We mould and assemble pet toys for a large pet-store chain, which reopens the price with us every year.
It wants a rotating treat dispenser toy in the shape of a duck, to keep cats and small dogs busy at home.

1. The pet works it alone with a paw, indoors on a hard floor. No batteries and no mains.
2. A press of 8 N must be enough with a full store, and must not tip the toy.
3. At each press the treats whirl in plain sight and one to five of them come out, well away from the working paw.
4. It takes soft cubes of 12 to 14 mm and dry kibble of about 8 mm. The owner changes over without tools. The store holds 70 mL.
5. A heavy dog may put 150 N on the middle of the part it presses. A hard press of 30 N with a treat wedged inside must do no damage.
6. No larger than 250 mm long, 160 mm wide and 160 mm high, and no heavier than 350 g empty.
7. The store comes apart by hand for washing; other surfaces that treats touch can be wiped. No metal touches the treats.
8. A pet must not be able to open the store, or reach the works inside with claw or tongue.
9. We need 100,000 a year. It sells in the lower middle of the range, so cost matters a great deal. Use one screw thread and one driver throughout.
10. We are a plastics moulding shop with hand assembly. Our moulds open in two halves, with at most one further moving core. The benches have screwdrivers and small hand presses, and no welding.

# The design

The only energy is the press itself. If the pressed part moves 19 mm, 8 N gives 0.15 J, and some of that must lift the part again afterwards. The other loads are 150 N standing on it and 30 N with the works jammed.

The paw and the treats have to be far apart, so I make the duck's tail a pedal and put the outlet under the beak. The store sits between them, under a clear dome on the duck's back. A drum that the paw spins directly would be simpler, but then treats fall where the paw is working.

**Moving treats without cutting them**

The obvious dispenser has a hole in the floor and a vane that sweeps treats over it. A 14 mm cube half way down the hole is then caught between vane and edge, and 8 N at a paw won't shear it. I turn the floor instead. A 48 mm turntable with a cone and three low ramps, about 6.5 mm high at the rim, tosses the treats, and they leave sideways through a port in the bowl. The rotor passes over no edge. The port is 30 mm wide, about two cubes, so that treats arch over it at rest. From there a chute, nowhere flatter than 45 degrees, leads down inside the head to a mouth 32 mm wide.

For kibble the port has to be smaller. A blade on a ring slides across it, set by thumb in clicks of 7 degrees with the dome off. Fully across, it shuts the port for filling.

**A whole turn from one press**

One press should take every ramp past the port, so I want about one turn. The pedal swings 15 degrees. Eight teeth of a 100-tooth wheel on the lever's inner arm drive a 10-tooth pinion, and a 30-tooth crown wheel moulded with it drives an upright 12-tooth pinion. That is 10 × 2.5 = 25 to 1, or 375 degrees. The first stage alone gives 150 degrees, about the wrong axis. I prefer a crown wheel to bevels because its mate is a plain spur pinion, which can float 0.5 mm with its shaft without upsetting the mesh.

On the return the rotor should coast, so the upright pinion runs free on the shaft and carries two spring pawls inside a 12-tooth ratchet cup. Up to 30 degrees of a stroke can be lost before they bite, which leaves 345.

A return spring of 1.4 mm wire, 5.5 coils at 5.2 mm radius, has a rate of about 0.2 N m per radian. Wound by some 50 degrees, it gives 0.16 to 0.21 N m over the stroke. On the way back up, the lever's inner arm stops on a rib in the gear case. Twenty cubes weigh about 0.25 N; dragging them at 16 mm radius with friction of 0.5 takes 2 mN m, and I allow 6 for the ramps and the heap. At the pedal that is 6 × 25 / 0.8 = 190 N mm, plus 210 for the spring. Over 72.5 mm, the middle of the pad, it asks 5.5 N. At 55 mm, near the pad's front edge, it asks 7.3 N.

**When something jams, or a big dog arrives**

Two spring arms on the shaft's drive hub snap into flutes inside the rotor. They drive it, hold it down and click over if it is stopped. I size them to slip at about 27 mN m, still to be tested, which corresponds to roughly 14 N on the pedal. The teeth on the lever then carry 27 × 25 / 50 = 13.5 N, before friction. On a 6 mm face that is 13.5 / (6 × 0.3) = 7.5 MPa, low enough for moulded teeth of module 1. The crown's 2.2 mm face carries 4.5 N, about 7 MPa.

A standing paw must not reach the gears at all. At the bottom of the stroke a hollow post under the pedal lands on the duck's feet, 82 mm from the pivot. Of 150 N at 72.5 mm the post takes 133 N, about 6 MPa over its 22 mm² ring, and the pivot 17 N. Just beyond the post, a stub under the feet stands 0.3 mm off the floor. Once pads and feet have given that much, it takes part of the load down.

The feet also stop the toy tipping. The pad's middle is 127 mm behind the dome's axis, and the silicone foot pads reach back to 133 mm. With belly pads alone, a working press would tip it. At the tail's tip, 8 N × 22 mm = 176 N mm stands against about 2.5 N × 100 mm from the toy's own weight.

**Materials and what the moulds ask**

At 100,000 a year every plastic piece of our own is injection moulded, mostly with walls of 1.5 to 2 mm and draft of 0.6 to 1 degree. Shells, feet, pedal, collar, hopper and gear case are ABS. The dome is clear copolyester. Lever and upright pinion are acetal and run on nylon 6, so that like doesn't rub on like in either mesh. Rotor and chute are polypropylene; the rotor's softness lets the small bead inside its skirt strip off the core.

The body splits on its middle plane, which opens collar hole, tail slot and mouth to the parting. Each shell then needs one moving core, for the belly. The lever's core forms its screw holes, and the rotor's is a sleeve round the skirt.

The rotor shaft is 3 mm stainless wire with two raised knurls, on which cup and hub are pressed. It runs in two flanged acetal bushes. Bought parts are two steel pins, washers, belly pads and thirteen 2.6 × 8 tapping screws, two of them countersunk. The shaft and the return spring are wire parts, made outside to our drawings. There are no cables or hoses.

**Putting it together**

Shaft, cup, pinion and bushes make a spindle, which is laid in the far half of the gear case with lever, wheel and spring. The near half shuts as a lid with three screws, and the pedal goes on with four. Feet, drive, chute and collar are laid in the far body shell, and the near one closes over them with three screws. The eyes are cemented in, and the pads go on under feet and belly. Hopper, rotor, blade ring and dome go in from above by hand and come out the same way. Ribs under the hopper land on the gear case if its port doesn't face the chute. To reach the drive, lift out the hopper and undo three screws; three more open its case.

**Check against the brief**

- **Power source:** met; there are no electrics.
- **Press of 8 N:** 5.5 to 7.3 N by calculation, to be tested with real treats. At 55 mm under a tenth is in hand, so if they ask more, the return spring has to be weaker. Tipping: met, even at the tail's tip.
- **One to five treats, 170 mm from the paw:** distance met, dose to be tested. Through the clear dome the treats are in plain sight; whether a full store whirls is to be tested too. Sticky cubes can stall the rotor. A stronger drive would ask more than 8 N or turn the rotor less, so I ask the chain whether it can keep to cubes that don't stick. No gate shuts at rest, so one or two may drop late; if that takes a press past five, the port needs a gate. Nearly empty, the rotor rocks back with the pawls and coasts little.
- **Cubes and kibble:** changeover without tools met; the kibble setting is to be tested. Set too wide, the port lets kibble run out, so the ring needs a mark at the kibble setting, which isn't in the model yet.
- **70 mL:** met; the bowl holds about 64 mL above the rotor up to its ledge, and the blade ring's 6 mm × 37 cm² add 22, with the dome's room above.
- **150 N:** post and pivot are lightly stressed; the pedal's skin and the feet are to be tested.
- **30 N with a jam:** to be tested, since it rests on the clutch's slip torque.
- **Size:** met, at 220 × 140 × 145 mm.
- **Mass:** I estimate 250 to 280 g, to be weighed.
- **Washing:** met for dome, ring, rotor and hopper. Collar, chute and the head's wall, which closes the chute's front, stay in and are wiped from above and through the mouth, which is the awkward part of cleaning.
- **No metal at the treats:** met; the rotor is closed over the shaft's end.
- **Pet-proof:** the gears are shut in a case inside the body, with their teeth more than 45 mm in from the lever's window. An open tail slot would let a claw in to the lever under the pedal's neck, which at rest stands about 20 mm above the feet, and over it once a press has dropped it by 45 × 0.26 = 12 mm. So a flap on the neck stands just behind the slot, and at the end of a press it still reaches nearly 4 mm above the slot's top edge. Below the neck, a single apron long enough for the gap at rest would strike the feet at each press. I therefore hang a shorter one from the lever, behind a sill on the feet; at rest the two still overlap by 2 mm. A claw can touch the underside of neck and lever as far in as the sill. The neck is open below, so a claw can also enter the 2.5 mm gap on each side of the lever. Whether one catches there or gets past the covers is to be tested; if it catches, ribs in the neck must close those gaps. The mouth is unguarded: from its top edge it is only about 42 mm straight up the chute to the rotor's rim, within reach of a claw or tongue. That is still open, and the chute needs a guard that lets cubes pass. The dome needs a 20 degree turn past three detents, to be tested with determined dogs.
- **Cost:** not costed. Nor is 100,000 a year shown: the hand assembly of 45 pieces has to be timed. A mould for each plastic piece and one for the silicone foot pads would make twenty, a lot for this price, and eight of them for the drive with its case. So the drive's small pieces share moulds by material: pawl pinion, drive hub and bushes in one for acetal, crown wheel and ratchet cup in one for nylon. That leaves 17, still a lot, and before any is ordered the toy has to be costed.
- **One thread and driver, one moving core, no welding:** met.

design.py (build123d, millimetres) builds the pieces and their assembly, and ends with product, the parts list, where each made piece names the folder of its shop programs. Its other words: bodies: what moves as one, the first standing still; joins: how the copies of a body hold; joints: a tree, each at 0 in the pose drawn; holds_by: the pair that keeps a setting, or hand, or load; stops: copies that meet at the end of a range; couples: gears, screws, belts and cables; followers: pushed along until they touch; springs: their two ends; order: each copy with the way it comes from, and how far; show: about six seconds of the product at work; limbs: a latch, tab or flap that bends as part of its piece; yearly: how many are made in a year; spec: the ratings, loads, sizes and flows of such a product; turn: leaves its place by turning. Part 1 of 2:

FILE: design.py
"""Duck treat dispenser. The tail is a pedal; through 25 : 1 gears and a freewheel it spins a ribbed turntable under the dome, which tosses a few treats through a side port and down to the mouth."""
import math
from functools import cache

from build123d import *


# ---------------------------------------------------------------- general
WALL = 2.0  # of the outer mouldings
THIN = 1.5  # of the inner mouldings
RIB = 1.2
DRAFT, FINE_DRAFT = 1.0, 0.6  # on walls; on ribs, bosses and bores
PLAY, LEAD_IN = 0.2, 0.3
SCREW_D, SCREW_L, SCREW_PITCH, SCREW_HEAD, SCREW_HEAD_H = 2.6, 8, 1.1, 4.9, 2.1  # tapping screw 2.6 x 8
SCREW_PILOT, SCREW_CLEAR, SCREW_BOSS = 2.1, 2.9, 5.4  # for that screw

# ---------------------------------------------------------------- body
BODY_Z, BELLY_Z = 43, 1.4  # round about a level axis, flat underneath
RUMP_X, RUMP_R, HEAD_X, HEAD_R = -50.5, 49.5, 3.5, 50.5  # the two ball ends
LEG_R, LEG_FOOT, LEG_SLOPE, LEG_L = 17, (-112, -1.4), 44, 52  # the fairing that runs down to the feet
WING_ROOT_Y, WING_Z = 26, 3.4
WING_ROWS = [  # z, rear x, front x, reach in y
    (2, -54.5, 7.5, 61), (6, -54, 5.5, 60.5), (10, -53, 2.5, 59), (14, -51, -1.5, 56), (18, -47.5, -7, 51), (21, -44, -12, 45.5), (24, -39.5, -18, 39),
]
WING_PLAN = [(0, 0), (0.01, 0.38), (0.06, 0.75), (0.19, 0.94), (0.42, 1), (0.66, 0.88), (0.85, 0.6), (0.96, 0.29), (1, 0)]  # along, out
WING_LINE_W, WING_LINE_DEEP, WING_LINE_AT, WING_LINE_SLOPE = 1, 0.6, (-38, -54, 14.5), 3  # the groove round the wing's top
BEAK_AT, BEAK_AXES, BEAK_SLOPE = (49.5, 57), (13.5, 10.3), -50
BEAK_ROWS = [(0, 1, 0), (5, 0.95, 0.6), (9, 0.82, 2.2), (12.5, 0.65, 4.8), (15, 0.48, 8.6)]  # y, size, set-back
EYE_TURN, EYE_CONE, EYE_DEEP, EYE_PROUD, EYE_BEVEL = 31, 24, 1.3, 0.2, 15
EYE_PEG_D, EYE_PEG_X, EYE_PEG_Z, EYE_PEG_L = 2.2, 24, 10, 4
LABEL_ANGLES, LABEL_W, LABEL_DEEP = (137, 155), 14, 1.1  # the recess on the back
SLOT_W, SLOT_TOP, SLOT_X = 16.6, 49, -90  # for the pedal's neck
MOUTH_W, MOUTH_Z, MOUTH_R, MOUTH_X = 32, (14.5, 41), (4, 7), 36  # the outlet
CROSS_SCREWS, RECESS_D = [(-73.5, 70, 14), (28, 11.5, 12)], 5.2  # x, z, and the y at which the bosses meet
LIP_W, LIP_H, LIP_ARCS, LIP_BELLY_X = 0.95, 1.5, [(94, 131), (160, 169)], (-68, 40)
SHELF_L, SHELF_Y = 20, 35  # carries collar and hopper
BELLY_PAD_AT, BELLY_PAD_D, BELLY_PAD_H = (0, 15), 12, 2  # self-adhesive foot 12 x 2

# ---------------------------------------------------------------- feet
FEET_Z, HEEL_X, FEET_EDGE, HEEL_EDGE, PANEL_H = 1.5, -72, 7.5, 2.5, 0.6
FEET_PLAN = [(-155.5, 0, 8), (-160, 14, 20), (-152, 42, 18), (-138, 49.5, 12), (-130, 72, 18), (-99, 67, 32), (-60, 37, 0)]  # x, y, corner radius
FEET_PANEL = [(-146, 0, 4), (-149, 12, 8), (-142, 30, 12), (-132, 36, 8), (-126, 55, 11), (-108, 51, 25), (-78, 19, 0)]
INSTEP_X, INSTEP_Z, INSTEP_R = -136, 18, 470  # the top is a flat dome
PRINTS = [(-143, 5), (-127, 7), (-137, 17), (-120, 20), (-130, 29), (-113, 31), (-122, 41)]  # raised paw prints
PRINT_D, PRINT_H, PRINT_TOE_D, PRINT_TOE_R, PRINT_TOES = 3, 0.5, 1.7, 1.8, (120, 180, 240)
TONGUE_X, TONGUE_W, TONGUE_Z, TONGUE_SCREW, SUNK_Z = -54, 29, (3.65, 12.5), (-61, 8), 1.75
FEET_RIBS_X, FEET_RIB = (-137, -115), 1
PAD_AT, PAD_D = (-115, 50), 36
PAD_SOCKET_D, PAD_WEB_Z, PAD_SQUEEZE = 24, (4, 6), 0.2
PAD_WASHER = (3.2, 12, 0.8)  # penny washer M3
STUB_X, STUB_D, STUB_Z = -144, 7, 0.3  # a stub that meets the floor under a heavy paw
SILL_X, SILL_W, SILL_Z = -82.5, 34, (13.6, 25)  # a low wall inside the tail slot, under the pedal's neck

# ---------------------------------------------------------------- gear train
MODULE, PRESSURE, SHIFT, BACKLASH = 1, 20, 0.4, 0.1  # the backlash comes off each wheel
PINION_TEETH, SECTOR_TEETH, SECTOR_CUT, CROWN_TEETH, PINION_TIP = 10, 100, 8, 30, 6.2
UPRIGHT_TEETH, UPRIGHT_SHIFT, UPRIGHT_TIP = 12, 0.3, 7.3  # with all play taken up the crown mesh keeps a contact ratio of 1.2
AXLE_Z, CENTRES_SLOPE = 38, 8
CENTRES = MODULE * (PINION_TEETH + SECTOR_TEETH) / 2
PIVOT_X, PIVOT_Z = -CENTRES * math.cos(math.radians(CENTRES_SLOPE)), AXLE_Z - CENTRES * math.sin(math.radians(CENTRES_SLOPE))
PIVOT_D, PIVOT_L, AXLE_D, AXLE_L, PIN_END_PLAY, PIN_PRESS, PIN_LAND = 4, 40, 2.5, 30, 0.4, 0.02, 3  # ISO 2338 pins
FACE_RADII, FACE_TIP_Y, FACE_ROOT_Y, CROWN_FLOAT = (14.8, 15.9, 17), 5.3, 7.5, 0.1  # the crown's teeth
SPUR_Y, CROWN_HUB_Y, CROWN_HUB_D = (-3.5, 4.2), (-4.3, 11), 5.4
SHAFT_D, SHAFT_Z, KNURL_GRIP, SHAFT_END_PLAY = 3, (45.2, 87), 0.15, 0.5
BUSH_D, BUSH_L, BUSH_FLANGE, BUSH_Z = 5.2, 5.1, (7.2, 0.9), (50.3, 72.4)  # z under the flange of each
THRUST_WASHER = (3.2, 7, 0.5)  # nylon washer M3
PINION_Z = (BUSH_Z[0] + BUSH_FLANGE[1] + THRUST_WASHER[2], 57)
PAWL_Z, PAWL_HUB_R, PAWL_SPOKE, PAWL_R, PAWL_T, PAWL_TIP = (57.7, 59.7), 3.4, 2.6, 9.7, 0.85, 108
RATCHET_TEETH, RATCHET_R, RATCHET_DEEP, CUP_R, CUP_HUB_D, CUP_TOP = 12, 11, 0.7, 12.3, 6.6, 65.4

# ---------------------------------------------------------------- pedal and lever, lying level, from the pivot
PEDAL_TILT, PEDAL_RANGE = 3, (-7, 8)
PEDAL_Z, PEDAL_DRAFT, PEDAL_EDGE = (-2, 13.5), 4, 11
PEDAL_PLAN = [(-100, 0, 10), (-102.5, 27, 21), (-49, 24, 13)]
PEDAL_PANEL, PEDAL_PANEL_X, STUD_X, STUD_D, STUD_H = (34, 35, 14), -72.5, -62.5, 3.6, 0.8
NECK_W, NECK_EDGE, NECK_ROWS = 15, 3, [(-58, 13), (-46, 9.8), (-27, 9.8)]  # x and top
FLAP_X, FLAP_W, FLAP_TOP = -36.5, 24, 26  # on the neck; covers the tail slot above it
APRON_X, APRON_W, APRON_Z = -24, 30, (-12.2, 10)  # on the lever; hangs behind the feet's sill and overlaps it even at rest
ARCH_W, ARCH_H, ARCH_X = 29, 4.6, (-58, -42)  # clears the leg fairing
POST_X, POST_D = -82, 7  # lands on the feet and ends the stroke
PEDAL_SCREWS = [(x, side * 6.2) for x in (-59.5, -72) for side in (-1, 1)]
SEAT_X, SEAT_Z, SEAT_W = (-75.5, -55), (0.3, 2.6), 19
LEVER_W, LEVER_WEB, LEVER_TOP, LEVER_BELLY = 6, 2, 7.5, [(-75, 0.5), (-63, 0.5), (-54, -1.1), (-12, -2.5), (-4, -4.5), (4, -4.5)]
HUB_D, HUB_Y, HUB_LAND, SECTOR_RIM, SECTOR_FLARE_X = 8, 12.6, 4, 46, 14
WIRE_D, COIL_R, COILS, COIL_PITCH, SPRING_LEG, SPRING_PRELOAD = 1.4, 5.2, 5.5, 1.5, 22, 51  # preload in degrees
SPRING_TURN, SPRING_Y, SPRING_PEG_D, SPRING_PEG_AT, SPRING_RIB = 25, -12.2, 3.6, 18, (2, 6)

# ---------------------------------------------------------------- gear case and chute
CASE_Y, CASE_TOP, CASE_REAR, CASE_FRONT, TOWER_X, CASE_EDGE = 14.8, 65.2, -64, 20.2, 14.7, 2.2
CASE_PLAN = [  # x, z, corner radius
    (CASE_REAR, 21, 5), (-10, 14, 12), (CASE_FRONT, 21, 16), (CASE_FRONT, 47, 14), (TOWER_X, 56, 4), (TOWER_X, CASE_TOP, 3),
    (-TOWER_X, CASE_TOP, 3), (-TOWER_X, 58, 3), (-50, 47, 10), (CASE_REAR, 44, 3),
]
CASE_EARS, EAR_D, EAR_T, EAR_PILOT = [(-52, 51.2), (-36, 13.3), (-25, 59.3)], 10.4, 3, 0.8
SPIGOT_D, BUSH_SEAT_D, BUSH_HOUSING_D = 7.4, BUSH_D + 0.05, 9.8
STRAP_H, SPINDLE_LIFT = 1.6, 1.8  # the spindle is lifted over the lower bush's strap
WINDOW_W, WINDOW_Z, STOP_AT, STOP_H = 7.4, (26, 40.4), 38, 5  # the lever's way out and its upper stop
PORT_W, PORT_R, THROAT_X = 30, 37.3, 16.3
CHUTE_W, CHUTE_WALL, CHUTE_BEND = PORT_W + 4 * PLAY, 1.3, 20
CHUTE_BED = [(THROAT_X, 61), (22.4, 47), (24, 36), (48, 11)]  # x, z
CHUTE_KEYS, CHUTE_KEY_L, CHUTE_REST = [(42.5, 26), (46, 44)], 12, (29, 44)  # x and z of the shells' ribs

# ---------------------------------------------------------------- collar, hopper, rotor and dome
COLLAR_R, COLLAR_TOP, COLLAR_EDGE = 45.1, 100, 4
COLLAR_WALL, COLLAR_Z, COLLAR_LIP_Z, FLANGE_R, FLANGE_X = 1.6, 61, 97, 48, (-24, 40)
DOME_R, DOME_TOP = 40, 145
DOME_WALL, DOME_PLAY = 1.5, 0.3
DOME_Z, LUGS, LUG_R, LUG_ARC, LUG_H, LOCK_AT, LOCK_TURN = 94.5, 3, 41.8, 14, 2.3, 272, 20
DETENT_D, DETENT_BITE = 2.4, 0.3
ROTOR_R, ROTOR_Z, ROTOR_GAP = 24, (67.5, 70), 0.8  # the rim
ROTOR_CONE = [(18, 71.5), (4.5, 84)]  # r, z
VANES, VANE_H, VANE_RAMP, VANE_BACK, VANE_RISE, VANE_CREST = 3, 7, 23, 55, 4, 2  # slopes in degrees
KNOB_D, KNOB_TOP = 6.4, 98
HOPPER_R, WELL_R, WELL_Z, HOPPER_SLOPE, CRUMB_BOSS_R, CRUMB_BOSS_Z, KEY_RIB_L = 33.5, ROTOR_R + ROTOR_GAP, 71, 35, 11.2, 72.5, 20
CLOCKING_R, CLOCKING_AT = 23, (0, 90, 270)  # ribs under the hopper reach as far out as the gear case's upper ear, on the three sides that are free of it
FLOOR_Z, LEDGE_Z, RIM_R, RIM_Z = CASE_TOP + THIN, 93, 38.4, DOME_Z - PLAY / 2
RING_R, RING_TOP, RING_CREST, FIN_AT, FIN_ARC, FIN_TOP = 36.1, 99, 0.9, -57, 34, 104
BAFFLE_T, BLADE_AT, BLADE_ARC, BAFFLE_TURN, BAFFLE_STEPS, TABS_AT, TAB_ARC = 1.2, -38, 80, 77, 12, (0, 180), 8
CLICKS_AT, CLICK_ARC, CLICK_T, CLICK_H, CLICK_DEEP = (97, 277), 16, 1, 3.5, 0.55  # the baffle's two detents hold about 120 mN m
DRIVE_HUB_Z, DRIVE_HUB_D = (73.7, ROTOR_CONE[1][1] - THIN), 6.6
CLUTCH_R, CLUTCH_T, CLUTCH_H, CLUTCH_AT, CLUTCH_ARC = 7.75, 1.25, 3.5, -20, 100  # two arms slip at 27 mN m dry and 24 greasy
SKIRT_R, SKIRT_Z, SKIRT_LEAD, FLUTES, FLUTE_DEEP, NIB_LAND = 8.5, 71.6, 16, 24, 0.55, 0.5  # the lead-in, in degrees, sets the height of the snap bead
KNURLS = [(PAWL_Z[1] + 0.6, CUP_TOP - 0.4), (DRIVE_HUB_Z[0] + 0.4, DRIVE_HUB_Z[1] - 2.5)]  # straight knurls in cup and drive hub

UP, DOWN, NEAR, FAR = (0, 0, 1), (0, 0, -1), (0, -1, 0), (0, 1, 0)
LOW = (Align.CENTER, Align.CENTER, Align.MIN)
THROUGH = 70  # a length that passes right through a piece
BODY_AXIS = Axis((0, 0, BODY_Z), (1, 0, 0))
PEDAL_PLACE = Location((PIVOT_X, 0, PIVOT_Z), (0, PEDAL_TILT, 0))
PEDAL_DOWN = Location((PIVOT_X, 0, PIVOT_Z), (0, PEDAL_TILT - PEDAL_RANGE[1], 0))
PINS = [(PIVOT_X, PIVOT_Z, PIVOT_D, PIVOT_L), (0, AXLE_Z, AXLE_D, AXLE_L)]


# ================================================================ features that many pieces share
def tan(degrees):
    return math.tan(math.radians(degrees))


def polar(r, degrees, centre=(0, 0)):
    return centre[0] + r * math.cos(math.radians(degrees)), centre[1] + r * math.sin(math.radians(degrees))


def turned(point, degrees, centre=(0, 0)):
    return polar(point[1], degrees + 90, polar(point[0], degrees, centre))


def post(base, way, length, d, draft=0.0):
    """A round boss or hole, d across at its base. Draft narrows it along the way."""
    plane = Plane(base, z_dir=way)
    return Solid.make_cone(d / 2, d / 2 - length * tan(draft), length, plane) if draft else Solid.make_cylinder(d / 2, length, plane)


def bar(base, way, length, wide, high, draft=0.0):
    """A rib or slot along Y or Z, wide in X and high in the third axis at its base. Draft narrows it along the way."""
    plane, less = Plane(base, x_dir=(1, 0, 0), z_dir=way), 2 * length * tan(draft)
    return Solid.make_loft([Wire.make_rect(wide, high, plane), Wire.make_rect(wide - less, high - less, plane.offset(length))], ruled=True)


def lead_in(base, way, d):
    """The chamfer at the mouth of a bore."""
    return post(base, way, 2 * LEAD_IN, d + 2 * LEAD_IN, 45)


def pilot(base, way, length):
    """The cored hole in which a tapping screw forms its thread."""
    return [post(base, way, length, SCREW_PILOT + 0.05, FINE_DRAFT), lead_in(base, way, SCREW_PILOT)]


def facing_up(sketch):
    face = sketch.face()
    return face if face.normal_at().Z > 0 else -face


def outline(corners, inset=0.0):
    """A face through corners (x, y, radius), drawn in by inset."""
    with BuildSketch() as sketch:
        with BuildLine():
            Polyline([c[:2] for c in corners], close=True)
        make_face()
        for x, y, radius in corners:
            if radius:
                fillet(sketch.vertices().sort_by_distance((x, y, 0))[0], radius)
        if inset:
            offset(amount=-inset, kind=Kind.INTERSECTION)
    return facing_up(sketch)


def both_sides(half):
    """The corners of a plan that is symmetric about X."""
    return [(x, -y, r) for x, y, r in half] + [c for c in reversed(half) if c[1]]


def ring_sector(r0, r1, start, end, centre=(0, 0)):
    with BuildSketch() as sketch:
        with BuildLine():
            CenterArc(centre, r1, start, end - start)
            CenterArc(centre, r0, start, end - start)
            Line(polar(r0, start, centre), polar(r1, start, centre))
            Line(polar(r0, end, centre), polar(r1, end, centre))
        make_face()
    return facing_up(sketch)


def arc_block(r0, r1, middle, arc, z0, z1):
    return Solid.extrude(ring_sector(r0, r1, middle - arc / 2, middle + arc / 2).moved(Pos(0, 0, z0)), (0, 0, z1 - z0))


def radial_rib(r0, r1, angle, z0, z1, thick, draft):
    return bar(((r0 + r1) / 2, 0, z0), UP if z1 > z0 else DOWN, abs(z1 - z0), r1 - r0, thick, draft).rotate(Axis.Z, angle)


def revolved(profile):
    """A solid about Z through (r, z) corners."""
    with BuildPart() as part:
        with BuildSketch(Plane.XZ):
            Polygon(*profile, align=None)
        revolve(axis=Axis.Z)
    return part.part


def nib(r, high, angle):
    """A tooth with flanks at 45 degrees, which stands high above radius r; a sketch."""
    root = high + LEAD_IN
    corners = [(r - LEAD_IN, -NIB_LAND / 2 - root), (r + high, -NIB_LAND / 2), (r + high, NIB_LAND / 2), (r - LEAD_IN, NIB_LAND / 2 + root)]
    return outline([(*turned(corner, angle), 0) for corner in corners])


def involute(angle):
    return math.tan(angle) - angle


def half_tooth(teeth, shift, r):
    """Half the angle of an involute tooth at radius r, in degrees."""
    pitch = MODULE * teeth / 2
    base, thick = pitch * math.cos(math.radians(PRESSURE)), MODULE * (math.pi / 2 + 2 * shift * tan(PRESSURE)) - BACKLASH
    return math.degrees(thick / (2 * pitch) + involute(math.radians(PRESSURE)) - involute(math.acos(min(base / r, 1))))


def gear(teeth, shift, tip, first, count=None, rim=None):
    """Involute teeth with the first at that angle: a whole wheel, or count teeth on a rim."""
    pitch, step = MODULE * teeth / 2, 360 / teeth
    root = pitch - MODULE * (1.25 - shift)
    start = max(root, pitch * math.cos(math.radians(PRESSURE)))
    flank = [(r, half_tooth(teeth, shift, r)) for r in (start + (tip - start) * f for f in (0, 0.1, 0.3, 0.6, 1))]
    foot, places = flank[0][1], [first + k * step for k in range(count or teeth)]
    with BuildSketch() as sketch:
        with BuildLine():
            for at in places:
                for side in (-1, 1):
                    Spline([polar(r, at + side * half) for r, half in flank])
                    if start > root:
                        Line(polar(root, at + side * foot), polar(start, at + side * foot))
                Line(polar(tip, at - flank[-1][1]), polar(tip, at + flank[-1][1]))
                if not count or at != places[-1]:
                    CenterArc((0, 0), root, at + foot, step - 2 * foot)
            if count:
                ends = places[0] - foot, places[-1] + foot
                CenterArc((0, 0), rim, ends[0], ends[1] - ends[0])
                for end in ends:
                    Line(polar(rim, end), polar(root, end))
        make_face()
    return facing_up(sketch)


# ================================================================ body
@cache
def side_view(inset):
    """The outline of rump, barrel and head."""
    lean = 90 + math.degrees(math.asin((HEAD_R - RUMP_R) / (HEAD_X - RUMP_X)))
    rump, head = (RUMP_X, BODY_Z), (HEAD_X, BODY_Z)
    with BuildSketch() as sketch:
        with BuildLine():
            CenterArc(rump, RUMP_R - inset, lean, 360 - 2 * lean)
            CenterArc(head, HEAD_R - inset, -lean, 2 * lean)
            for side in (-1, 1):
                Line(polar(RUMP_R - inset, side * lean, rump), polar(HEAD_R - inset, side * lean, head))
        make_face()
    return sketch.sketch


@cache
def capsule(inset, arc=180):
    """Rump, barrel and head: the near half, or all round."""
    with BuildPart() as part:
        with BuildSketch(Plane.XZ):
            add(side_view(inset))
            split(bisect_by=Plane.XZ.offset(-BODY_Z), keep=Keep.BOTTOM if arc == 180 else Keep.TOP)
        revolve(axis=BODY_AXIS, revolution_arc=arc)
    return part.part


def underside(y, z):
    """A plane that rises outward by the draft."""
    return Plane((0, -y, z), x_dir=(1, 0, 0), z_dir=(0, tan(DRAFT), 1))


@cache
def wing(inset):
    last = len(WING_ROWS) - 1
    with BuildPart() as part:
        for k, row in enumerate(WING_ROWS):
            below, above = WING_ROWS[max(k - 1, 0)], WING_ROWS[min(k + 1, last)]
            rear, front, reach = (row[i] + way * inset * math.hypot(1, (above[i] - below[i]) / (above[0] - below[0])) for i, way in ((1, 1), (2, -1), (3, -1)))
            out = [(rear + (front - rear) * u, -WING_ROOT_Y - (reach - WING_ROOT_Y) * v) for u, v in WING_PLAN]
            buried = [(x, -WING_ROOT_Y - (y + WING_ROOT_Y) * 0.6) for x, y in out[-2:0:-1]]
            with BuildSketch(Plane.XY.offset(row[0])):
                with BuildLine():
                    Spline(buried[3:] + out + buried[:3], periodic=True)
                make_face()
        loft()
        split(bisect_by=underside(WING_ROOT_Y, WING_Z + inset))
    return part.part


@cache
def beak(inset):
    radial = math.degrees(math.atan2(BEAK_AT[1] - BODY_Z, BEAK_AT[0] - HEAD_X))
    with BuildPart() as part:
        for y, size, back in [(-y, s, b) for y, s, b in BEAK_ROWS[:0:-1]] + BEAK_ROWS:
            less = inset * (1 + back / 12)
            with BuildSketch(Plane.XZ.offset(y)):
                with Locations(polar(-back, radial, BEAK_AT)):
                    Ellipse(BEAK_AXES[1] * size - less, BEAK_AXES[0] * size - less, rotation=BEAK_SLOPE - 90)
        loft()
        split(bisect_by=Plane.XZ)
    return part.part


@cache
def skin(inset):
    """The near half of the duck as one solid, drawn in by inset."""
    slope = polar(1, LEG_SLOPE)
    with BuildPart() as leg:
        with BuildSketch(Plane((LEG_FOOT[0], 0, LEG_FOOT[1]), x_dir=FAR, z_dir=(slope[0], 0, slope[1]))):
            Circle(LEG_R - inset)
        extrude(amount=LEG_L)
        split(bisect_by=Plane.XZ)
    with BuildPart() as part:
        add(capsule(inset))
        add(leg.part)
        split(bisect_by=underside(0, BELLY_Z + inset))
        add(wing(inset))
        add(beak(inset))
    return part.part


@cache
def instep(lift):
    """All that lies under the domed top of the feet."""
    with BuildPart() as part:
        with Locations(Location((INSTEP_X, 0, INSTEP_Z - INSTEP_R), (90, 0, 0))):
            Sphere(INSTEP_R + lift)
        with Locations((INSTEP_X, 0, 0)):
            Box(3 * THROUGH, 3 * THROUGH, THROUGH, mode=Mode.INTERSECT)
    return part.part


def eye_disc(r0, r1, grow):
    """A round patch of the head between two radii, with a bevelled edge."""
    cone, way = 90 - EYE_CONE - math.degrees(grow / HEAD_R), polar(1, EYE_TURN - 90)
    inner, outer = (cone + math.degrees((HEAD_R - r) * tan(EYE_BEVEL) / HEAD_R) for r in (r0, r1))
    with BuildPart() as part:
        with BuildSketch(Plane.XZ):
            with BuildLine():
                CenterArc((0, 0), r0, inner, 90 - inner)
                CenterArc((0, 0), r1, outer, 90 - outer)
                Line(polar(r0, inner), polar(r1, outer))
                Line((0, r0), (0, r1))
            make_face()
        revolve(axis=Axis.Z)
    return part.part.moved(Plane((HEAD_X, 0, BODY_Z), x_dir=UP, z_dir=(*way, 0)).location)


def eye_pegs(d, beyond=0.0):
    y = math.sqrt((HEAD_R - EYE_DEEP / 2) ** 2 - (EYE_PEG_X - HEAD_X) ** 2 - EYE_PEG_Z**2)
    return [post((EYE_PEG_X, -y - beyond, BODY_Z + z), FAR, EYE_PEG_L + 2 * beyond, d) for z in (-EYE_PEG_Z, EYE_PEG_Z)]


@cache
def shell_openings():
    """Collar hole, pedal slot, mouth, heel cut-out and label recess: all are open to the seam."""
    with BuildPart() as collar:
        with Locations(Location((0, 0, COLLAR_Z), (0, 0, 90))):
            Cone(COLLAR_R + PLAY, collar_radius(COLLAR_Z + THROUGH) + PLAY, THROUGH, align=LOW)
    with BuildPart() as slot:
        with BuildSketch(Plane.YZ.offset(SLOT_X)):
            add(outline([(-SLOT_W / 2, 0, 0), (1, 0, 0), (1, SLOT_TOP + PLAY, 0), (-SLOT_W / 2, SLOT_TOP, NECK_EDGE)]))
        extrude(amount=-THROUGH)
    lean = MOUTH_W / 2 * tan(2 * DRAFT)
    with BuildPart() as mouth:
        with BuildSketch(Plane.YZ.offset(MOUTH_X)):
            add(outline([(-MOUTH_W / 2, MOUTH_Z[0] + lean, MOUTH_R[0]), (1, MOUTH_Z[0], 0), (1, MOUTH_Z[1], 0), (-MOUTH_W / 2, MOUTH_Z[1] - lean, MOUTH_R[1])]))
        extrude(amount=THROUGH)
    with BuildPart() as heel:
        add(instep(PANEL_H + PLAY))
        split(bisect_by=Plane((HEEL_X + PLAY, -FEET_PLAN[-1][1], 0), z_dir=(-1, tan(DRAFT), 0)))
    with BuildPart() as label:
        with BuildSketch(Plane.XZ):
            add(ring_sector(RUMP_R - LABEL_DEEP, RUMP_R + WALL, *LABEL_ANGLES, (RUMP_X, BODY_Z)))
        extrude(amount=LABEL_W / 2, taper=DRAFT)
    return [collar.part, slot.part, mouth.part, heel.part, label.part]


def belly_holes():
    """The countersunk hole for the feet's tongue, and the level seat of a pad."""
    head, clear, below = SCREW_HEAD / 2 + 0.05, SCREW_CLEAR / 2, -SCREW_L
    hole = revolved([(0, below), (head, below), (head, SUNK_Z - 0.05), (clear, SUNK_Z + SCREW_HEAD / 2 - clear), (clear, TONGUE_Z[0] + 1), (0, TONGUE_Z[0] + 1)])
    return [hole.moved(Pos(TONGUE_SCREW[0], -TONGUE_SCREW[1], 0)), post((BELLY_PAD_AT[0], -BELLY_PAD_AT[1], below), UP, BELLY_PAD_H - below, BELLY_PAD_D + 1)]


@cache
def shell_blank():
    """What both shells share, as the near one."""
    with BuildPart() as groove:
        with BuildSketch(Plane(WING_LINE_AT, x_dir=(1, 0, tan(WING_LINE_SLOPE)), z_dir=(-tan(WING_LINE_SLOPE), 0, 1))):
            Rectangle(2 * THROUGH, THROUGH / 2)
        extrude(amount=WING_LINE_W)
        add([wing(WING_LINE_DEEP), capsule(-1)], mode=Mode.SUBTRACT)
    with BuildPart() as ribs:
        # sockets for the gear case's spigots
        for x, z, _, _ in PINS:
            mouth = (x, -CASE_Y - PLAY, z)
            add(post(mouth, NEAR, HEAD_R, SPIGOT_D + PLAY + 2 * RIB, -FINE_DRAFT))
            add([post(mouth, NEAR, HEAD_R, SPIGOT_D + PLAY, FINE_DRAFT), lead_in(mouth, NEAR, SPIGOT_D + PLAY)], mode=Mode.SUBTRACT)
        # the chute lies on three ribs, two of which have a tooth that keys it
        for x, z in CHUTE_KEYS:
            tooth = (x + CHUTE_KEY_L / 2, -chute_half_width(x) - 2 * LEAD_IN, z)
            add([bar(tooth, NEAR, HEAD_R / 2, CHUTE_KEY_L, RIB, -FINE_DRAFT), bar(tooth, FAR, LEAD_IN, CHUTE_KEY_L, RIB, 45)])
        for x, z in [(x + CHUTE_KEY_L / 4, z) for x, z in CHUTE_KEYS] + [CHUTE_REST]:
            add(bar((x, -chute_half_width(x) - CHUTE_WALL - PLAY, z), NEAR, HEAD_R, CHUTE_KEY_L, THIN if x > CHUTE_REST[0] else RIB, -FINE_DRAFT))
        # the shelf under collar and hopper
        add(bar((0, -SHELF_Y, COLLAR_Z - (THIN + PLAY) / 2), NEAR, HEAD_R - SHELF_Y, SHELF_L, THIN, -FINE_DRAFT))
        # keeps the wall even behind the label recess
        with BuildSketch(Plane.XZ):
            add(ring_sector(RUMP_R - LABEL_DEEP - WALL + PLAY, RUMP_R, LABEL_ANGLES[0] - 2, LABEL_ANGLES[1] + 2, (RUMP_X, BODY_Z)))
        extrude(amount=LABEL_W, taper=-DRAFT)
        add(capsule(WALL - 0.3), mode=Mode.INTERSECT)
    with BuildPart() as part:
        add(skin(0))
        add([groove.part, skin(WALL)], mode=Mode.SUBTRACT)
        add(eye_disc(HEAD_R - EYE_DEEP - WALL, HEAD_R - WALL / 2, WALL))
        add(ribs.part)
        add(eye_disc(HEAD_R - EYE_DEEP, HEAD_R + 1, PLAY), mode=Mode.SUBTRACT)
        for hole in eye_pegs(EYE_PEG_D + PLAY, WALL) + shell_openings() + belly_holes():
            add(hole, mode=Mode.SUBTRACT)
    return part.part


def seam_band(outer, inner, more):
    """The stretches of the seam that carry the lip, between two depths under the skin."""
    with BuildSketch() as sketch:
        for inset, mode in ((outer, Mode.ADD), (inner, Mode.SUBTRACT)):
            with BuildSketch(mode=mode):
                add(side_view(inset))
                split(bisect_by=Plane.XZ.offset(-BELLY_Z - inset), keep=Keep.BOTTOM)
        with Locations((LIP_BELLY_X[0] - more, 0)):
            Rectangle(LIP_BELLY_X[1] - LIP_BELLY_X[0] + 2 * more, MOUTH_Z[0], align=Align.MIN, mode=Mode.INTERSECT)
        for start, end in LIP_ARCS:
            add(ring_sector(RUMP_R - inner, RUMP_R - outer, start - more, end + more, (RUMP_X, BODY_Z)))
    return sketch.sketch


def screw_recesses(grow=0.0):
    return [post((x, y - WALL + grow, z), NEAR, THROUGH, RECESS_D + 2 * grow, -FINE_DRAFT) for x, z, y in CROSS_SCREWS]


def make_near_shell():
    with BuildPart() as tubes:
        add([post((x, y, z), NEAR, THROUGH, RECESS_D + 2 * RIB, -FINE_DRAFT) for x, z, y in CROSS_SCREWS])
        add(capsule(WALL / 2, 360), mode=Mode.INTERSECT)
    with BuildPart() as part:
        add(shell_blank())
        with BuildSketch(Plane.XZ):
            add(seam_band(WALL - LIP_W, WALL, 0))
        extrude(amount=LIP_H, dir=FAR)
        add(tubes.part)
        add(screw_recesses(), mode=Mode.SUBTRACT)
        add([post((x, y, z), NEAR, 2 * WALL, SCREW_CLEAR) for x, z, y in CROSS_SCREWS], mode=Mode.SUBTRACT)
    return part.part


def make_far_shell():
    # the far side mirrors the near one
    with BuildPart() as bosses:
        for x, z, y in CROSS_SCREWS:
            add(post((x, y, z), FAR, THROUGH / 2, SCREW_BOSS, -FINE_DRAFT))
            add(pilot((x, y, z), FAR, THROUGH / 2), mode=Mode.SUBTRACT)
        add(capsule(WALL - 0.3, 360), mode=Mode.INTERSECT)
    with BuildPart() as part:
        mirror(shell_blank(), about=Plane.XZ)
        with BuildSketch(Plane.XZ):
            add(seam_band(LIP_W, WALL + 1, 0.5))
        extrude(amount=LIP_H + PLAY, dir=FAR, mode=Mode.SUBTRACT)
        add(bosses.part)
    return part.part


def make_eye():
    """A domed cap, cemented in its recess. The pupil is a print."""
    with BuildPart() as part:
        add(eye_disc(HEAD_R - EYE_DEEP + 0.05, HEAD_R + EYE_PROUD, 0))
        add(eye_pegs(EYE_PEG_D))
    return part.part


# ================================================================ feet
@cache
def feet_skin(inset):
    with BuildPart() as part:
        with BuildSketch(Plane.XY.offset(FEET_Z)):
            add(outline(both_sides(FEET_PLAN), inset))
        extrude(amount=INSTEP_Z, taper=2 * DRAFT)
        add(instep(-inset), mode=Mode.INTERSECT)
        fillet([e for e in part.faces().filter_by(GeomType.SPHERE)[0].edges() if e.center().X < HEEL_X], FEET_EDGE - inset)
        split(bisect_by=Plane((HEEL_X - inset, 0, FEET_Z), z_dir=(-1, 0, -tan(DRAFT))))
        if not inset:
            fillet([e for e in part.faces().sort_by(Axis.X)[-1].edges() if e.center().Z > FEET_Z + 0.1], HEEL_EDGE)
    return part.part


def tongue(inset):
    rear = HEEL_X - 2 * WALL
    return bar(((rear + TONGUE_X - inset) / 2, 0, TONGUE_Z[0]), UP, TONGUE_Z[1] - inset - TONGUE_Z[0], TONGUE_X - inset - rear, TONGUE_W - 2 * inset, DRAFT)


def make_feet():
    with BuildPart() as panel:
        with BuildSketch():
            add(outline(both_sides(FEET_PANEL)))
        extrude(amount=INSTEP_Z + WALL)
        add(instep(PANEL_H), mode=Mode.INTERSECT)
        add(instep(-WALL / 2), mode=Mode.SUBTRACT)
    with BuildPart() as prints:
        with BuildSketch():
            with Locations([(x, side * y) for x, y in PRINTS for side in (-1, 1)]):
                Circle(PRINT_D / 2)
                with Locations([polar(PRINT_TOE_R, angle) for angle in PRINT_TOES]):
                    Circle(PRINT_TOE_D / 2)
        extrude(amount=INSTEP_Z + WALL)
        add(instep(PANEL_H + PRINT_H), mode=Mode.INTERSECT)
        add(instep(0), mode=Mode.SUBTRACT)
    with BuildPart() as ribs:
        # ribs and a stub under the pedal's stop, and for each pad a socket, a screw boss and a ring that backs its web
        add([bar((x, 0, FEET_Z + 1), UP, INSTEP_Z, FEET_RIB, 2 * PAD_AT[1], -FINE_DRAFT) for x in FEET_RIBS_X])
        add(bar((INSTEP_X, 0, FEET_Z + 1), UP, INSTEP_Z, 2 * THROUGH, FEET_RIB, -FINE_DRAFT))
        for side in (-1, 1):
            mouth = (PAD_AT[0], side * PAD_AT[1], FEET_Z)
            add(post(mouth, UP, INSTEP_Z, PAD_SOCKET_D + 2 * FEET_RIB, -DRAFT))
            add(post(mouth, UP, INSTEP_Z, PAD_SOCKET_D, DRAFT), mode=Mode.SUBTRACT)
            ring, boss = (*mouth[:2], PAD_WEB_Z[1] - PAD_SQUEEZE), (*mouth[:2], PAD_WEB_Z[0])
            add(post(ring, UP, INSTEP_Z, PAD_WASHER[1], -DRAFT))
            add(post(ring, UP, INSTEP_Z, PAD_WASHER[1] - 2 * FEET_RIB, DRAFT), mode=Mode.SUBTRACT)
            add(post(boss, UP, INSTEP_Z, SCREW_BOSS, -FINE_DRAFT))
            add(pilot(boss, UP, INSTEP_Z), mode=Mode.SUBTRACT)
        add(feet_skin(0.7 * WALL), mode=Mode.INTERSECT)
        add(post((STUB_X, 0, STUB_Z), UP, INSTEP_Z, STUB_D, -DRAFT))
        add(post((STUB_X, 0, STUB_Z), UP, INSTEP_Z, STUB_D - 2 * FEET_RIB, DRAFT), mode=Mode.SUBTRACT)
        add(instep(-0.6 * WALL), mode=Mode.INTERSECT)
    with BuildPart() as tab:
        # the tongue that is screwed to both shells
        add(tongue(0))
        add([tongue(THIN), feet_skin(0.7 * WALL)], mode=Mode.SUBTRACT)
        for side in (-1, 1):
            base = (TONGUE_SCREW[0], side * TONGUE_SCREW[1], TONGUE_Z[0])
            add(post(base, UP, TONGUE_Z[1] - TONGUE_Z[0] - THIN / 2, SCREW_BOSS, -FINE_DRAFT))
            add(pilot(base, UP, TONGUE_Z[1] - TONGUE_Z[0] - THIN), mode=Mode.SUBTRACT)
    with BuildPart() as part:
        add(feet_skin(0))
        add(feet_skin(WALL), mode=Mode.SUBTRACT)
        add(bar((SILL_X, 0, SILL_Z[0]), UP, SILL_Z[1] - SILL_Z[0], THIN, SILL_W, DRAFT))
        for feature in (panel, prints, ribs, tab):
            add(feature.part)
    return part.part


def make_foot_pad():
    """A screw and a wide washer, sunk in its middle, clamp its web to the feet."""
    recess, hole, (low, high) = PAD_WASHER[1] / 2 + 2 * PLAY, SCREW_BOSS / 2, PAD_WEB_Z
    with BuildPart() as part:
        with BuildSketch(Plane.XZ):
            Polygon(
                (recess, 0), (PAD_D / 2, 0), (PAD_D / 2, FEET_Z), (recess + WALL, FEET_Z), (recess + WALL - PLAY, high), (hole, high), (hole, low), (recess - PLAY, low), align=None,
            )
        revolve(axis=Axis.Z)
    return part.part


# ================================================================ pedal, lever and spring
@cache
def pedal_pad(inset):
    with BuildPart() as part:
        with BuildSketch(Plane.XY.offset(PEDAL_Z[0])):
            add(outline(both_sides(PEDAL_PLAN), inset))
        extrude(amount=PEDAL_Z[1] - PEDAL_Z[0] - inset, taper=PEDAL_DRAFT)
        fillet(part.faces().sort_by(Axis.Z)[-1].edges(), PEDAL_EDGE - inset)
    return part.part


@cache
def pedal_skin(inset):
    with BuildPart() as part:
        for x, top in NECK_ROWS:
            half, high = NECK_W / 2 - inset, top - inset
            lean = (high - PEDAL_Z[0]) * tan(DRAFT)
            with BuildSketch(Plane.YZ.offset(x)):
                add(outline([(-half, PEDAL_Z[0], 0), (half, PEDAL_Z[0], 0), (half - lean, high, NECK_EDGE - inset), (lean - half, high, NECK_EDGE - inset)]))
        loft(ruled=True)
        split(bisect_by=Plane((NECK_ROWS[-1][0] - 0.1, 0, PEDAL_Z[0]), z_dir=(-1, 0, -tan(DRAFT))))
        add(pedal_pad(inset))
    return part.part


def pedal_arches():
    wide = (ARCH_W - NECK_W) / 2
    return [bar((sum(ARCH_X) / 2, side * (NECK_W / 2 + wide / 2 + 0.05), PEDAL_Z[0]), UP, ARCH_H, ARCH_X[1] - ARCH_X[0], wide, DRAFT) for side in (-1, 1)]


def make_pedal():
    ceiling = PEDAL_Z[1] - WALL
    with BuildPart() as stop:
        # its end lies flat on the feet when the pedal is down
        base = (POST_X, 0, PEDAL_Z[0] - 2 * WALL)
        add(post(base, UP, ceiling - base[2] + 0.5, POST_D, -FINE_DRAFT))
        add(post(base, UP, ceiling - base[2] + 0.5, POST_D - 2 * RIB, FINE_DRAFT), mode=Mode.SUBTRACT)
        add(instep(PANEL_H).moved(PEDAL_DOWN.inverse()), mode=Mode.SUBTRACT)
    with BuildPart() as flap:
        # stands astride the neck, just behind the tail slot
        add(bar((FLAP_X, 0, PEDAL_Z[0] + 1), UP, FLAP_TOP - PEDAL_Z[0] - 1, WALL, FLAP_W, FINE_DRAFT))
        add(bar((FLAP_X, 0, PEDAL_Z[0]), UP, NECK_ROWS[-1][1] - WALL / 2 - PEDAL_Z[0], 2 * WALL, NECK_W - WALL, DRAFT), mode=Mode.SUBTRACT)
    with BuildPart() as panel:
        with BuildSketch(Plane.XY.offset(ceiling - 1)):
            with Locations((PEDAL_PANEL_X, 0)):
                RectangleRounded(*PEDAL_PANEL)
        extrude(amount=2 * WALL)
        add(pedal_pad(-PANEL_H), mode=Mode.INTERSECT)
    with BuildPart() as part:
        add(pedal_skin(0))
        add(panel.part)
        add(pedal_skin(WALL), mode=Mode.SUBTRACT)
        add(pedal_arches(), mode=Mode.SUBTRACT)
        with BuildSketch(Plane.XY.offset(PEDAL_Z[1] + PANEL_H)):
            with Locations((STUD_X, 0)):
                Circle(STUD_D / 2)
        extrude(amount=STUD_H)
        fillet(part.edges().sort_by(Axis.Z)[-1], STUD_H - PLAY)
        add(stop.part)
        add(flap.part)
        for x, y in PEDAL_SCREWS:
            add(post((x, y, SEAT_Z[1]), UP, ceiling - SEAT_Z[1] + 0.5, SCREW_BOSS, -FINE_DRAFT))
            add(pilot((x, y, SEAT_Z[1]), UP, ceiling - SEAT_Z[1]), mode=Mode.SUBTRACT)
    return part.part


def sector_rim(part_of_arc):
    return polar(SECTOR_RIM + THIN, CENTRES_SLOPE + PEDAL_TILT + part_of_arc * (SECTOR_CUT - 0.6) * 360 / SECTOR_TEETH)


def lever_holes():
    return [post((x, y, SEAT_Z[1] + 1), DOWN, 2 * SCREW_L, SCREW_CLEAR) for x, y in PEDAL_SCREWS]


def make_lever():
    """An I-section lever: the pedal's seat at one end, eight teeth of a 100-tooth wheel at the other."""
    corners = [*LEVER_BELLY, *(sector_rim(k / 6) for k in (-3, -1, 1, 3)), (SECTOR_FLARE_X, LEVER_TOP), (LEVER_BELLY[0][0], LEVER_TOP)]
    plan, seat_l, step = [(x, z, 0) for x, z in corners], SEAT_X[1] - SEAT_X[0], 360 / SECTOR_TEETH
    with BuildPart() as part:
        with BuildSketch(Plane.XZ):
            add(outline(plan))
        extrude(amount=LEVER_W / 2, taper=FINE_DRAFT)
        with BuildSketch(Plane.XZ.offset(LEVER_WEB / 2)):
            add(outline(plan, WALL))
        extrude(amount=LEVER_W, mode=Mode.SUBTRACT)
        add(bar((sum(SEAT_X) / 2, 0, sum(SEAT_Z) / 2), NEAR, SEAT_W / 2, seat_l, SEAT_Z[1] - SEAT_Z[0] + SEAT_W / 2 * tan(FINE_DRAFT), FINE_DRAFT))
        add(post((0, 0, 0), NEAR, HUB_Y, HUB_D, FINE_DRAFT))
        add(bar((APRON_X, 0, sum(APRON_Z) / 2), NEAR, APRON_W / 2, THIN, APRON_Z[1] - APRON_Z[0], FINE_DRAFT))
        bore = PIVOT_D + PLAY
        add([post((0, 0, 0), NEAR, HUB_LAND, bore), post((0, -HUB_LAND, 0), NEAR, HUB_Y, bore, -FINE_DRAFT), lead_in((0, -HUB_Y, 0), FAR, bore + PLAY)], mode=Mode.SUBTRACT)
        mirror(about=Plane.XZ)
        with BuildSketch(Plane.XZ):
            add(gear(SECTOR_TEETH, -SHIFT, MODULE * (SECTOR_TEETH / 2 + 1 - SHIFT), CENTRES_SLOPE + PEDAL_TILT - step * (SECTOR_CUT - 1) / 2, SECTOR_CUT, SECTOR_RIM))
        extrude(amount=LEVER_W / 2, both=True)
        # the rib behind which the spring's outer leg is hooked
        rib_y = SPRING_Y - WIRE_D / 2 - PLAY / 2
        rib = bar((SPRING_PEG_AT, rib_y, -COIL_R - (WIRE_D + SPRING_RIB[1]) / 2), FAR, -rib_y, *SPRING_RIB, -FINE_DRAFT)
        add(rib.rotate(Axis.Y, -SPRING_TURN - PEDAL_TILT))
        add(lever_holes(), mode=Mode.SUBTRACT)
    return part.part


def make_return_spring():
    """A torsion spring about Z. Pressing the pedal winds it tighter, from 0.16 to 0.21 N m."""
    with BuildPart() as part:
        with BuildLine():
            coil = Helix(COIL_PITCH, COILS * COIL_PITCH, COIL_R)
        with BuildSketch(Plane(coil @ 0, z_dir=coil % 0)):
            Circle(WIRE_D / 2)
        sweep(is_frenet=True)
        for end in part.faces().filter_by(GeomType.PLANE):
            extrude(end, amount=SPRING_LEG, dir=NEAR)
    return part.part


# ================================================================ gears, freewheel and shaft
def crown_tooth():
    """One face tooth at the top of the wheel. Its pressure angle grows with the radius, so that it rolls on the upright pinion."""
    base = MODULE * UPRIGHT_TEETH / 2 * math.cos(math.radians(PRESSURE))
    with BuildPart() as part:
        for r in FACE_RADII:
            rolls = r * UPRIGHT_TEETH / CROWN_TEETH
            thick = 2 * math.pi * r / CROWN_TEETH - 2 * rolls * math.radians(half_tooth(UPRIGHT_TEETH, UPRIGHT_SHIFT, rolls)) - BACKLASH
            tip, root = (thick / 2 + (y - rolls) * math.tan(math.acos(base / rolls)) for y in (FACE_TIP_Y, FACE_ROOT_Y))
            with BuildSketch(Plane.XY.offset(r)):
                Polygon((-tip, FACE_TIP_Y), (tip, FACE_TIP_Y), (root, FACE_ROOT_Y), (-root, FACE_ROOT_Y), align=None)
        loft()
    return part.part


def make_crown_wheel():
    """A 30-tooth crown and its 10-tooth pinion in one moulding, about Y."""
    back, shroud, bore, tooth = FACE_ROOT_Y + THIN, 2 * PINION_TIP + PLAY, AXLE_D + PLAY, crown_tooth()
    with BuildPart() as part:
        with BuildSketch(Plane.XZ.offset(-back)):
            Circle(FACE_RADII[-1] + LEAD_IN)
        extrude(amount=THIN)
        add([tooth.rotate(Axis.Y, (k + 0.5) * 360 / CROWN_TEETH) for k in range(CROWN_TEETH)])
        add(post((0, SPUR_Y[1], 0), FAR, FACE_ROOT_Y - SPUR_Y[1], shroud, -DRAFT))
        add(post((0, back, 0), NEAR, back - SPUR_Y[1] - THIN, shroud - 2 * THIN, DRAFT), mode=Mode.SUBTRACT)
        with BuildSketch(Plane.XZ.offset(-SPUR_Y[1])):
            add(gear(PINION_TEETH, SHIFT, PINION_TIP, 180 - CENTRES_SLOPE))
        extrude(amount=SPUR_Y[1] - SPUR_Y[0])
        add(post((0, SPUR_Y[1], 0), FAR, CROWN_HUB_Y[1] - SPUR_Y[1], CROWN_HUB_D, DRAFT))
        add(post((0, SPUR_Y[0], 0), NEAR, SPUR_Y[0] - CROWN_HUB_Y[0], CROWN_HUB_D))
        add([post((0, CROWN_HUB_Y[0], 0), FAR, THROUGH, bore), lead_in((0, CROWN_HUB_Y[0], 0), FAR, bore)], mode=Mode.SUBTRACT)
    return part.part


def make_pawl_pinion():
    """The upright pinion with two spring pawls, which drive anticlockwise as seen from above."""
    heel, bore = PAWL_R - PAWL_T / 3, SHAFT_D + PLAY
    with BuildSketch() as pawl:
        add(ring_sector(PAWL_R - PAWL_T, PAWL_R, 0, PAWL_TIP))
        Polygon(polar(heel, PAWL_TIP - 16), polar(RATCHET_R - 0.25, PAWL_TIP - 4), polar(RATCHET_R - 0.1, PAWL_TIP), polar(heel, PAWL_TIP), align=None)
    with BuildPart() as part:
        with BuildSketch(Plane.XY.offset(PINION_Z[0])):
            add(gear(UPRIGHT_TEETH, UPRIGHT_SHIFT, UPRIGHT_TIP, -90))
        extrude(amount=PINION_Z[1] - PINION_Z[0])
        with BuildSketch(Plane.XY.offset(PINION_Z[1])):
            Circle(PAWL_R)
            Rectangle(THROUGH, PAWL_SPOKE, mode=Mode.INTERSECT)
            Circle(PAWL_HUB_R)
        extrude(amount=PAWL_Z[1] - PINION_Z[1])
        with BuildSketch(Plane.XY.offset(PAWL_Z[0])):
            with PolarLocations(0, 2):
                add(pawl.sketch)
        extrude(amount=PAWL_Z[1] - PAWL_Z[0])
        add([post((0, 0, PAWL_Z[1]), DOWN, THROUGH, bore), lead_in((0, 0, PAWL_Z[1]), DOWN, bore)], mode=Mode.SUBTRACT)
    return part.part


def make_ratchet_cup():
    rim, thrust, web, step, bore = PINION_Z[1], PAWL_Z[1] + 0.05, PAWL_Z[1] + 2 * PLAY, 360 / RATCHET_TEETH, SHAFT_D
    tooth = [(RATCHET_R - RATCHET_DEEP + 0.05, -0.75 * step), (RATCHET_R - 0.1, -0.25 * step), (RATCHET_R, 0), (RATCHET_R - RATCHET_DEEP, 0)]
    with BuildPart() as part:
        add(post((0, 0, rim), UP, web + THIN - rim, 2 * CUP_R, DRAFT))
        with BuildSketch(Plane.XY.offset(rim)):
            Polygon(*[polar(r, PAWL_TIP + 0.1 + k * step + a) for k in range(RATCHET_TEETH) for r, a in tooth], align=None)
        extrude(amount=web - rim, mode=Mode.SUBTRACT)
        add(post((0, 0, thrust), UP, CUP_TOP - thrust, CUP_HUB_D, DRAFT))
        add([post((0, 0, rim), UP, THROUGH, bore), lead_in((0, 0, CUP_TOP), DOWN, bore)], mode=Mode.SUBTRACT)
    return part.part


def shaft_profile(knurls=KNURLS):
    """Radius and height. The knurls are raised from the plain wire: their crests bite into bores of the wire's size, and a bush still passes over them."""
    r, (low, high), crest = SHAFT_D / 2, SHAFT_Z, (SHAFT_D + KNURL_GRIP) / 2
    bands = [corner for start, end in knurls for corner in ((r, start - LEAD_IN), (crest, start), (crest, end), (r, end + LEAD_IN))]
    return [(0, low), (r - LEAD_IN, low), (r, low + LEAD_IN), *bands, (r, high - LEAD_IN), (r - LEAD_IN, high), (0, high)]


def make_rotor_shaft():
    # the knurls are drawn smooth, at their crests
    with BuildPart() as part:
        with BuildSketch(Plane.XZ):
            Polygon(*shaft_profile(), align=None)
        revolve(axis=Axis.Z)
    return part.part


def make_bush():
    """A flanged plain bearing, with the underside of its flange at z = 0."""
    bore, r, (flange_d, top) = (SHAFT_D + PLAY) / 2, BUSH_D / 2, BUSH_FLANGE
    with BuildPart() as part:
        with BuildSketch(Plane.XZ):
            Polygon((bore, -BUSH_L), (r - LEAD_IN / 3, -BUSH_L), (r, LEAD_IN - BUSH_L), (r, 0), (flange_d / 2, 0), (flange_d / 2, top), (bore + LEAD_IN, top), (bore, top - LEAD_IN), align=None)
        revolve(axis=Axis.Z)
    return part.part


def make_drive_hub():
    """Pressed on the shaft. The nibs of its two spring arms snap into the rotor's flutes: they drive it, hold it down, and click over if it is stopped.
    Turned forward by hand, the rotor takes the hub along, and the freewheel gives way."""
    low, high = DRIVE_HUB_Z
    with BuildSketch() as arm:
        add(ring_sector(CLUTCH_R - CLUTCH_T, CLUTCH_R, -CLUTCH_ARC - 18, 0))
        add(nib(CLUTCH_R - LEAD_IN, SKIRT_R + FLUTE_DEEP - CLUTCH_R + LEAD_IN - 0.05, -CLUTCH_ARC))
        # a shoe that spans two flutes and centres the rotor
        add(ring_sector(CLUTCH_R - CLUTCH_T, SKIRT_R - PLAY / 2, -5, 2 * 360 / FLUTES - 5))
    with BuildPart() as part:
        with BuildSketch(Plane.XY.offset(low)):
            Circle(CLUTCH_R)
            Rectangle(THROUGH, PAWL_SPOKE, rotation=CLUTCH_AT, mode=Mode.INTERSECT)
            with PolarLocations(0, 2, start_angle=CLUTCH_AT):
                add(arm.sketch)
        extrude(amount=CLUTCH_H)
        add(post((0, 0, low), UP, high - low, DRIVE_HUB_D, FINE_DRAFT))
        add([post((0, 0, low), UP, high - low, SHAFT_D), lead_in((0, 0, low), UP, SHAFT_D)], mode=Mode.SUBTRACT)
    return part.part

# ================================================================ gear case
CASE_MID_Y = CASE_Y - THIN / 2  # inner features run to the middle of the side wall
LIFT_ROOM = SPINDLE_LIFT + PLAY / 2


def spigot_end(pin_length):
    return pin_length / 2 + PIN_END_PLAY + THIN


def case_tray(inset):
    with BuildPart() as part:
        with BuildSketch(Plane.XZ):
            add(outline(CASE_PLAN, inset))
        extrude(amount=CASE_Y - inset, taper=DRAFT)
        fillet(part.faces().sort_by(Axis.Y)[0].edges(), CASE_EDGE - inset)
    return part.part


def case_openings(headroom):
    """The lever's window, the seat of the upper bush, and below it the room over the ratchet cup's hub."""
    window = bar((CASE_REAR, 0, sum(WINDOW_Z) / 2), NEAR, WINDOW_W / 2, 4 * WALL, WINDOW_Z[1] - WINDOW_Z[0], 2 * DRAFT)
    seat, over_cup = post((0, 0, BUSH_Z[1] + 1), DOWN, BUSH_L + 1, BUSH_SEAT_D), post((0, 0, CUP_TOP + headroom), DOWN, BUSH_L, CUP_HUB_D + 3 * PLAY)
    return [window, seat, over_cup, post((0, 0, CUP_TOP), UP, BUSH_L, SHAFT_D + 4 * PLAY)]


def stop_place():
    """Where the lever's inner arm rests on its rib while the pedal is up."""
    (x0, z0), (x1, z1) = LEVER_BELLY[-1], sector_rim(-0.5)
    on_lever = polar(STOP_AT - x0, math.degrees(math.atan2(z1 - z0, x1 - x0)), (x0, z0))
    return turned(on_lever, PEDAL_RANGE[0] - PEDAL_TILT, (PIVOT_X, PIVOT_Z))


def case_half(crown_end, headroom, pressed):
    """What both halves share, as the near one."""
    with BuildPart() as neck:
        add(post((0, 0, BUSH_Z[1]), DOWN, BUSH_Z[1] - CASE_TOP + THIN / 2, BUSH_HOUSING_D))
        split(bisect_by=Plane.XZ)
    with BuildPart() as part:
        add(case_tray(0))
        add([post((x, 0, z), NEAR, EAR_T, EAR_D, DRAFT) for x, z in CASE_EARS])
        add(case_tray(THIN), mode=Mode.SUBTRACT)
        add(neck.part)
        x, z = stop_place()
        add(bar((x - THIN / 2, 0, z - STOP_H / 2), NEAR, CASE_MID_Y, THIN, STOP_H, -FINE_DRAFT))
        # each pin lies in a blind bore, whose outside is a spigot for the shell
        for (x, z, d, length), end, boss in zip(PINS, (HUB_Y, crown_end), (HUB_D, CROWN_HUB_D)):
            add(post((x, -CASE_MID_Y, z), NEAR, spigot_end(length) - CASE_MID_Y, SPIGOT_D, DRAFT))
            chamfer(part.edges().filter_by(GeomType.CIRCLE).sort_by_distance((x, -spigot_end(length), z))[0], LEAD_IN)
            add(post((x, -end - PLAY, z), NEAR, CASE_MID_Y - end - PLAY, boss, -DRAFT))
            if pressed:
                bore = [post((x, -length / 2, z), FAR, PIN_LAND, d - PIN_PRESS), post((x, PIN_LAND - length / 2, z), FAR, length / 2, d - PIN_PRESS, -FINE_DRAFT)]
            else:
                bore = [post((x, -length / 2 - PIN_END_PLAY, z), FAR, length / 2, d + PLAY - 0.05, -FINE_DRAFT)]
            add([*bore, lead_in((x, -end - PLAY, z), NEAR, d + (PLAY if pressed else 2 * PLAY))], mode=Mode.SUBTRACT)
        for opening in case_openings(headroom):
            add(opening, mode=Mode.SUBTRACT)
    return part.part


def strap_slot():
    """The way through the far wall and the inside of the lower bush's strap."""
    low, high = BUSH_Z[0] - BUSH_L - PLAY, STRAP_H + PLAY
    with BuildPart() as part:
        add(bar((0, 0, low + high / 2), FAR, CASE_Y + 1, BUSH_SEAT_D, high, -FINE_DRAFT))
        add(post((0, 0, low), UP, high, BUSH_SEAT_D))
    return part.part


def make_far_case():
    """The half in which the works are laid. A light press stands both pins in it until the lid shuts them in."""
    wide, foot = BUSH_SEAT_D + 2 * THIN, BUSH_Z[0] - BUSH_L
    with BuildPart() as peg:
        # the spring's inner leg lies under a peg, which a web ties to the top wall
        x, z = turned((SPRING_PEG_AT, COIL_R + (WIRE_D + SPRING_PEG_D) / 2), SPRING_TURN, (PIVOT_X, PIVOT_Z))
        tip = SPRING_Y + COILS * COIL_PITCH - WIRE_D
        add(post((x, tip, z), FAR, CASE_MID_Y - tip, SPRING_PEG_D, -FINE_DRAFT))
        with BuildPart():
            add(bar((x, 0, z + SPRING_PEG_D), FAR, CASE_Y, RIB, 2 * SPRING_PEG_D, -FINE_DRAFT))
            add(case_tray(THIN / 2).mirror(Plane.XZ), mode=Mode.INTERSECT)
    with BuildPart() as part:
        mirror(case_half(-CROWN_HUB_Y[0], LIFT_ROOM, True), about=Plane.XZ)
        # the lower bush sits in a half seat above and a strap below
        add(bar((0, 0, foot + BUSH_L / 2), FAR, CASE_MID_Y, wide, BUSH_L, -FINE_DRAFT))
        add(post((0, 0, foot), UP, STRAP_H, wide))
        add(strap_slot(), mode=Mode.SUBTRACT)
        add(post((0, 0, BUSH_Z[0] + 1), DOWN, BUSH_L + 2, BUSH_SEAT_D), mode=Mode.SUBTRACT)
        add(peg.part)
        for x, z in CASE_EARS:
            add(post((x, -EAR_PILOT, z), FAR, EAR_PILOT + 1, SCREW_BOSS))
            add(post((x, 1, z), FAR, SCREW_L - EAR_T, SCREW_BOSS, DRAFT))
            add(pilot((x, -EAR_PILOT, z), FAR, SCREW_L), mode=Mode.SUBTRACT)
    return part.part


def make_near_case():
    """The lid. Its shoulder over the ratchet cup keeps the shaft down."""
    back = FACE_ROOT_Y + THIN + CROWN_FLOAT
    with BuildPart() as part:
        add(case_half(CROWN_HUB_Y[1], SHAFT_END_PLAY, False))
        # a rib right behind the crown's mesh keeps the wheel from backing or tilting out of it
        add(bar((0, -back, AXLE_Z + FACE_RADII[0]), NEAR, CASE_MID_Y - back, THIN, 2 * WALL, -FINE_DRAFT))
        for x, z in CASE_EARS:
            add([post((x, 0, z), NEAR, EAR_PILOT, SCREW_BOSS + PLAY), post((x, 0, z), NEAR, EAR_T, SCREW_CLEAR)], mode=Mode.SUBTRACT)
    return part.part


# ================================================================ chute
def chute_half_width(x):
    return CHUTE_W / 2 + (x - CHUTE_BED[0][0]) * tan(FINE_DRAFT)


def chute_channel(grow):
    """The chute's bed and all in front of it, grown by a wall."""
    corners = [(x, z, CHUTE_BEND if 0 < k < len(CHUTE_BED) - 1 else 0) for k, (x, z) in enumerate(CHUTE_BED)]
    corners += [(HEAD_X + THROUGH, CHUTE_BED[-1][1], 0), (HEAD_X + THROUGH, CHUTE_BED[0][1], 0)]
    with BuildPart() as part:
        with BuildSketch(Plane.XZ):
            add(outline(corners, -grow))
        extrude(amount=CHUTE_W, both=True)
        for side in (-1, 1):
            split(bisect_by=Plane((CHUTE_BED[0][0], side * (CHUTE_W / 2 + grow), 0), z_dir=(tan(FINE_DRAFT), -side, 0)))
        split(bisect_by=Plane((HEAD_R, 0, COLLAR_Z - PLAY / 2), z_dir=(tan(FINE_DRAFT), 0, -1)))
    return part.part


def chute_room():
    """The room that the head leaves for the chute."""
    with BuildPart() as part:
        with Locations(Location((HEAD_X, 0, BODY_Z), (90, 0, 180))):
            Sphere(HEAD_R - WALL - PLAY)
    return part.part


def chute_notches():
    with BuildPart() as part:
        for x, z in CHUTE_KEYS:
            with BuildSketch(Plane.YZ.offset(x - PLAY)):
                with Locations((0, z)):
                    Rectangle(2 * CHUTE_W, RIB + 2 * PLAY)
            extrude(amount=CHUTE_KEY_L, taper=-DRAFT)
    return part.solids()
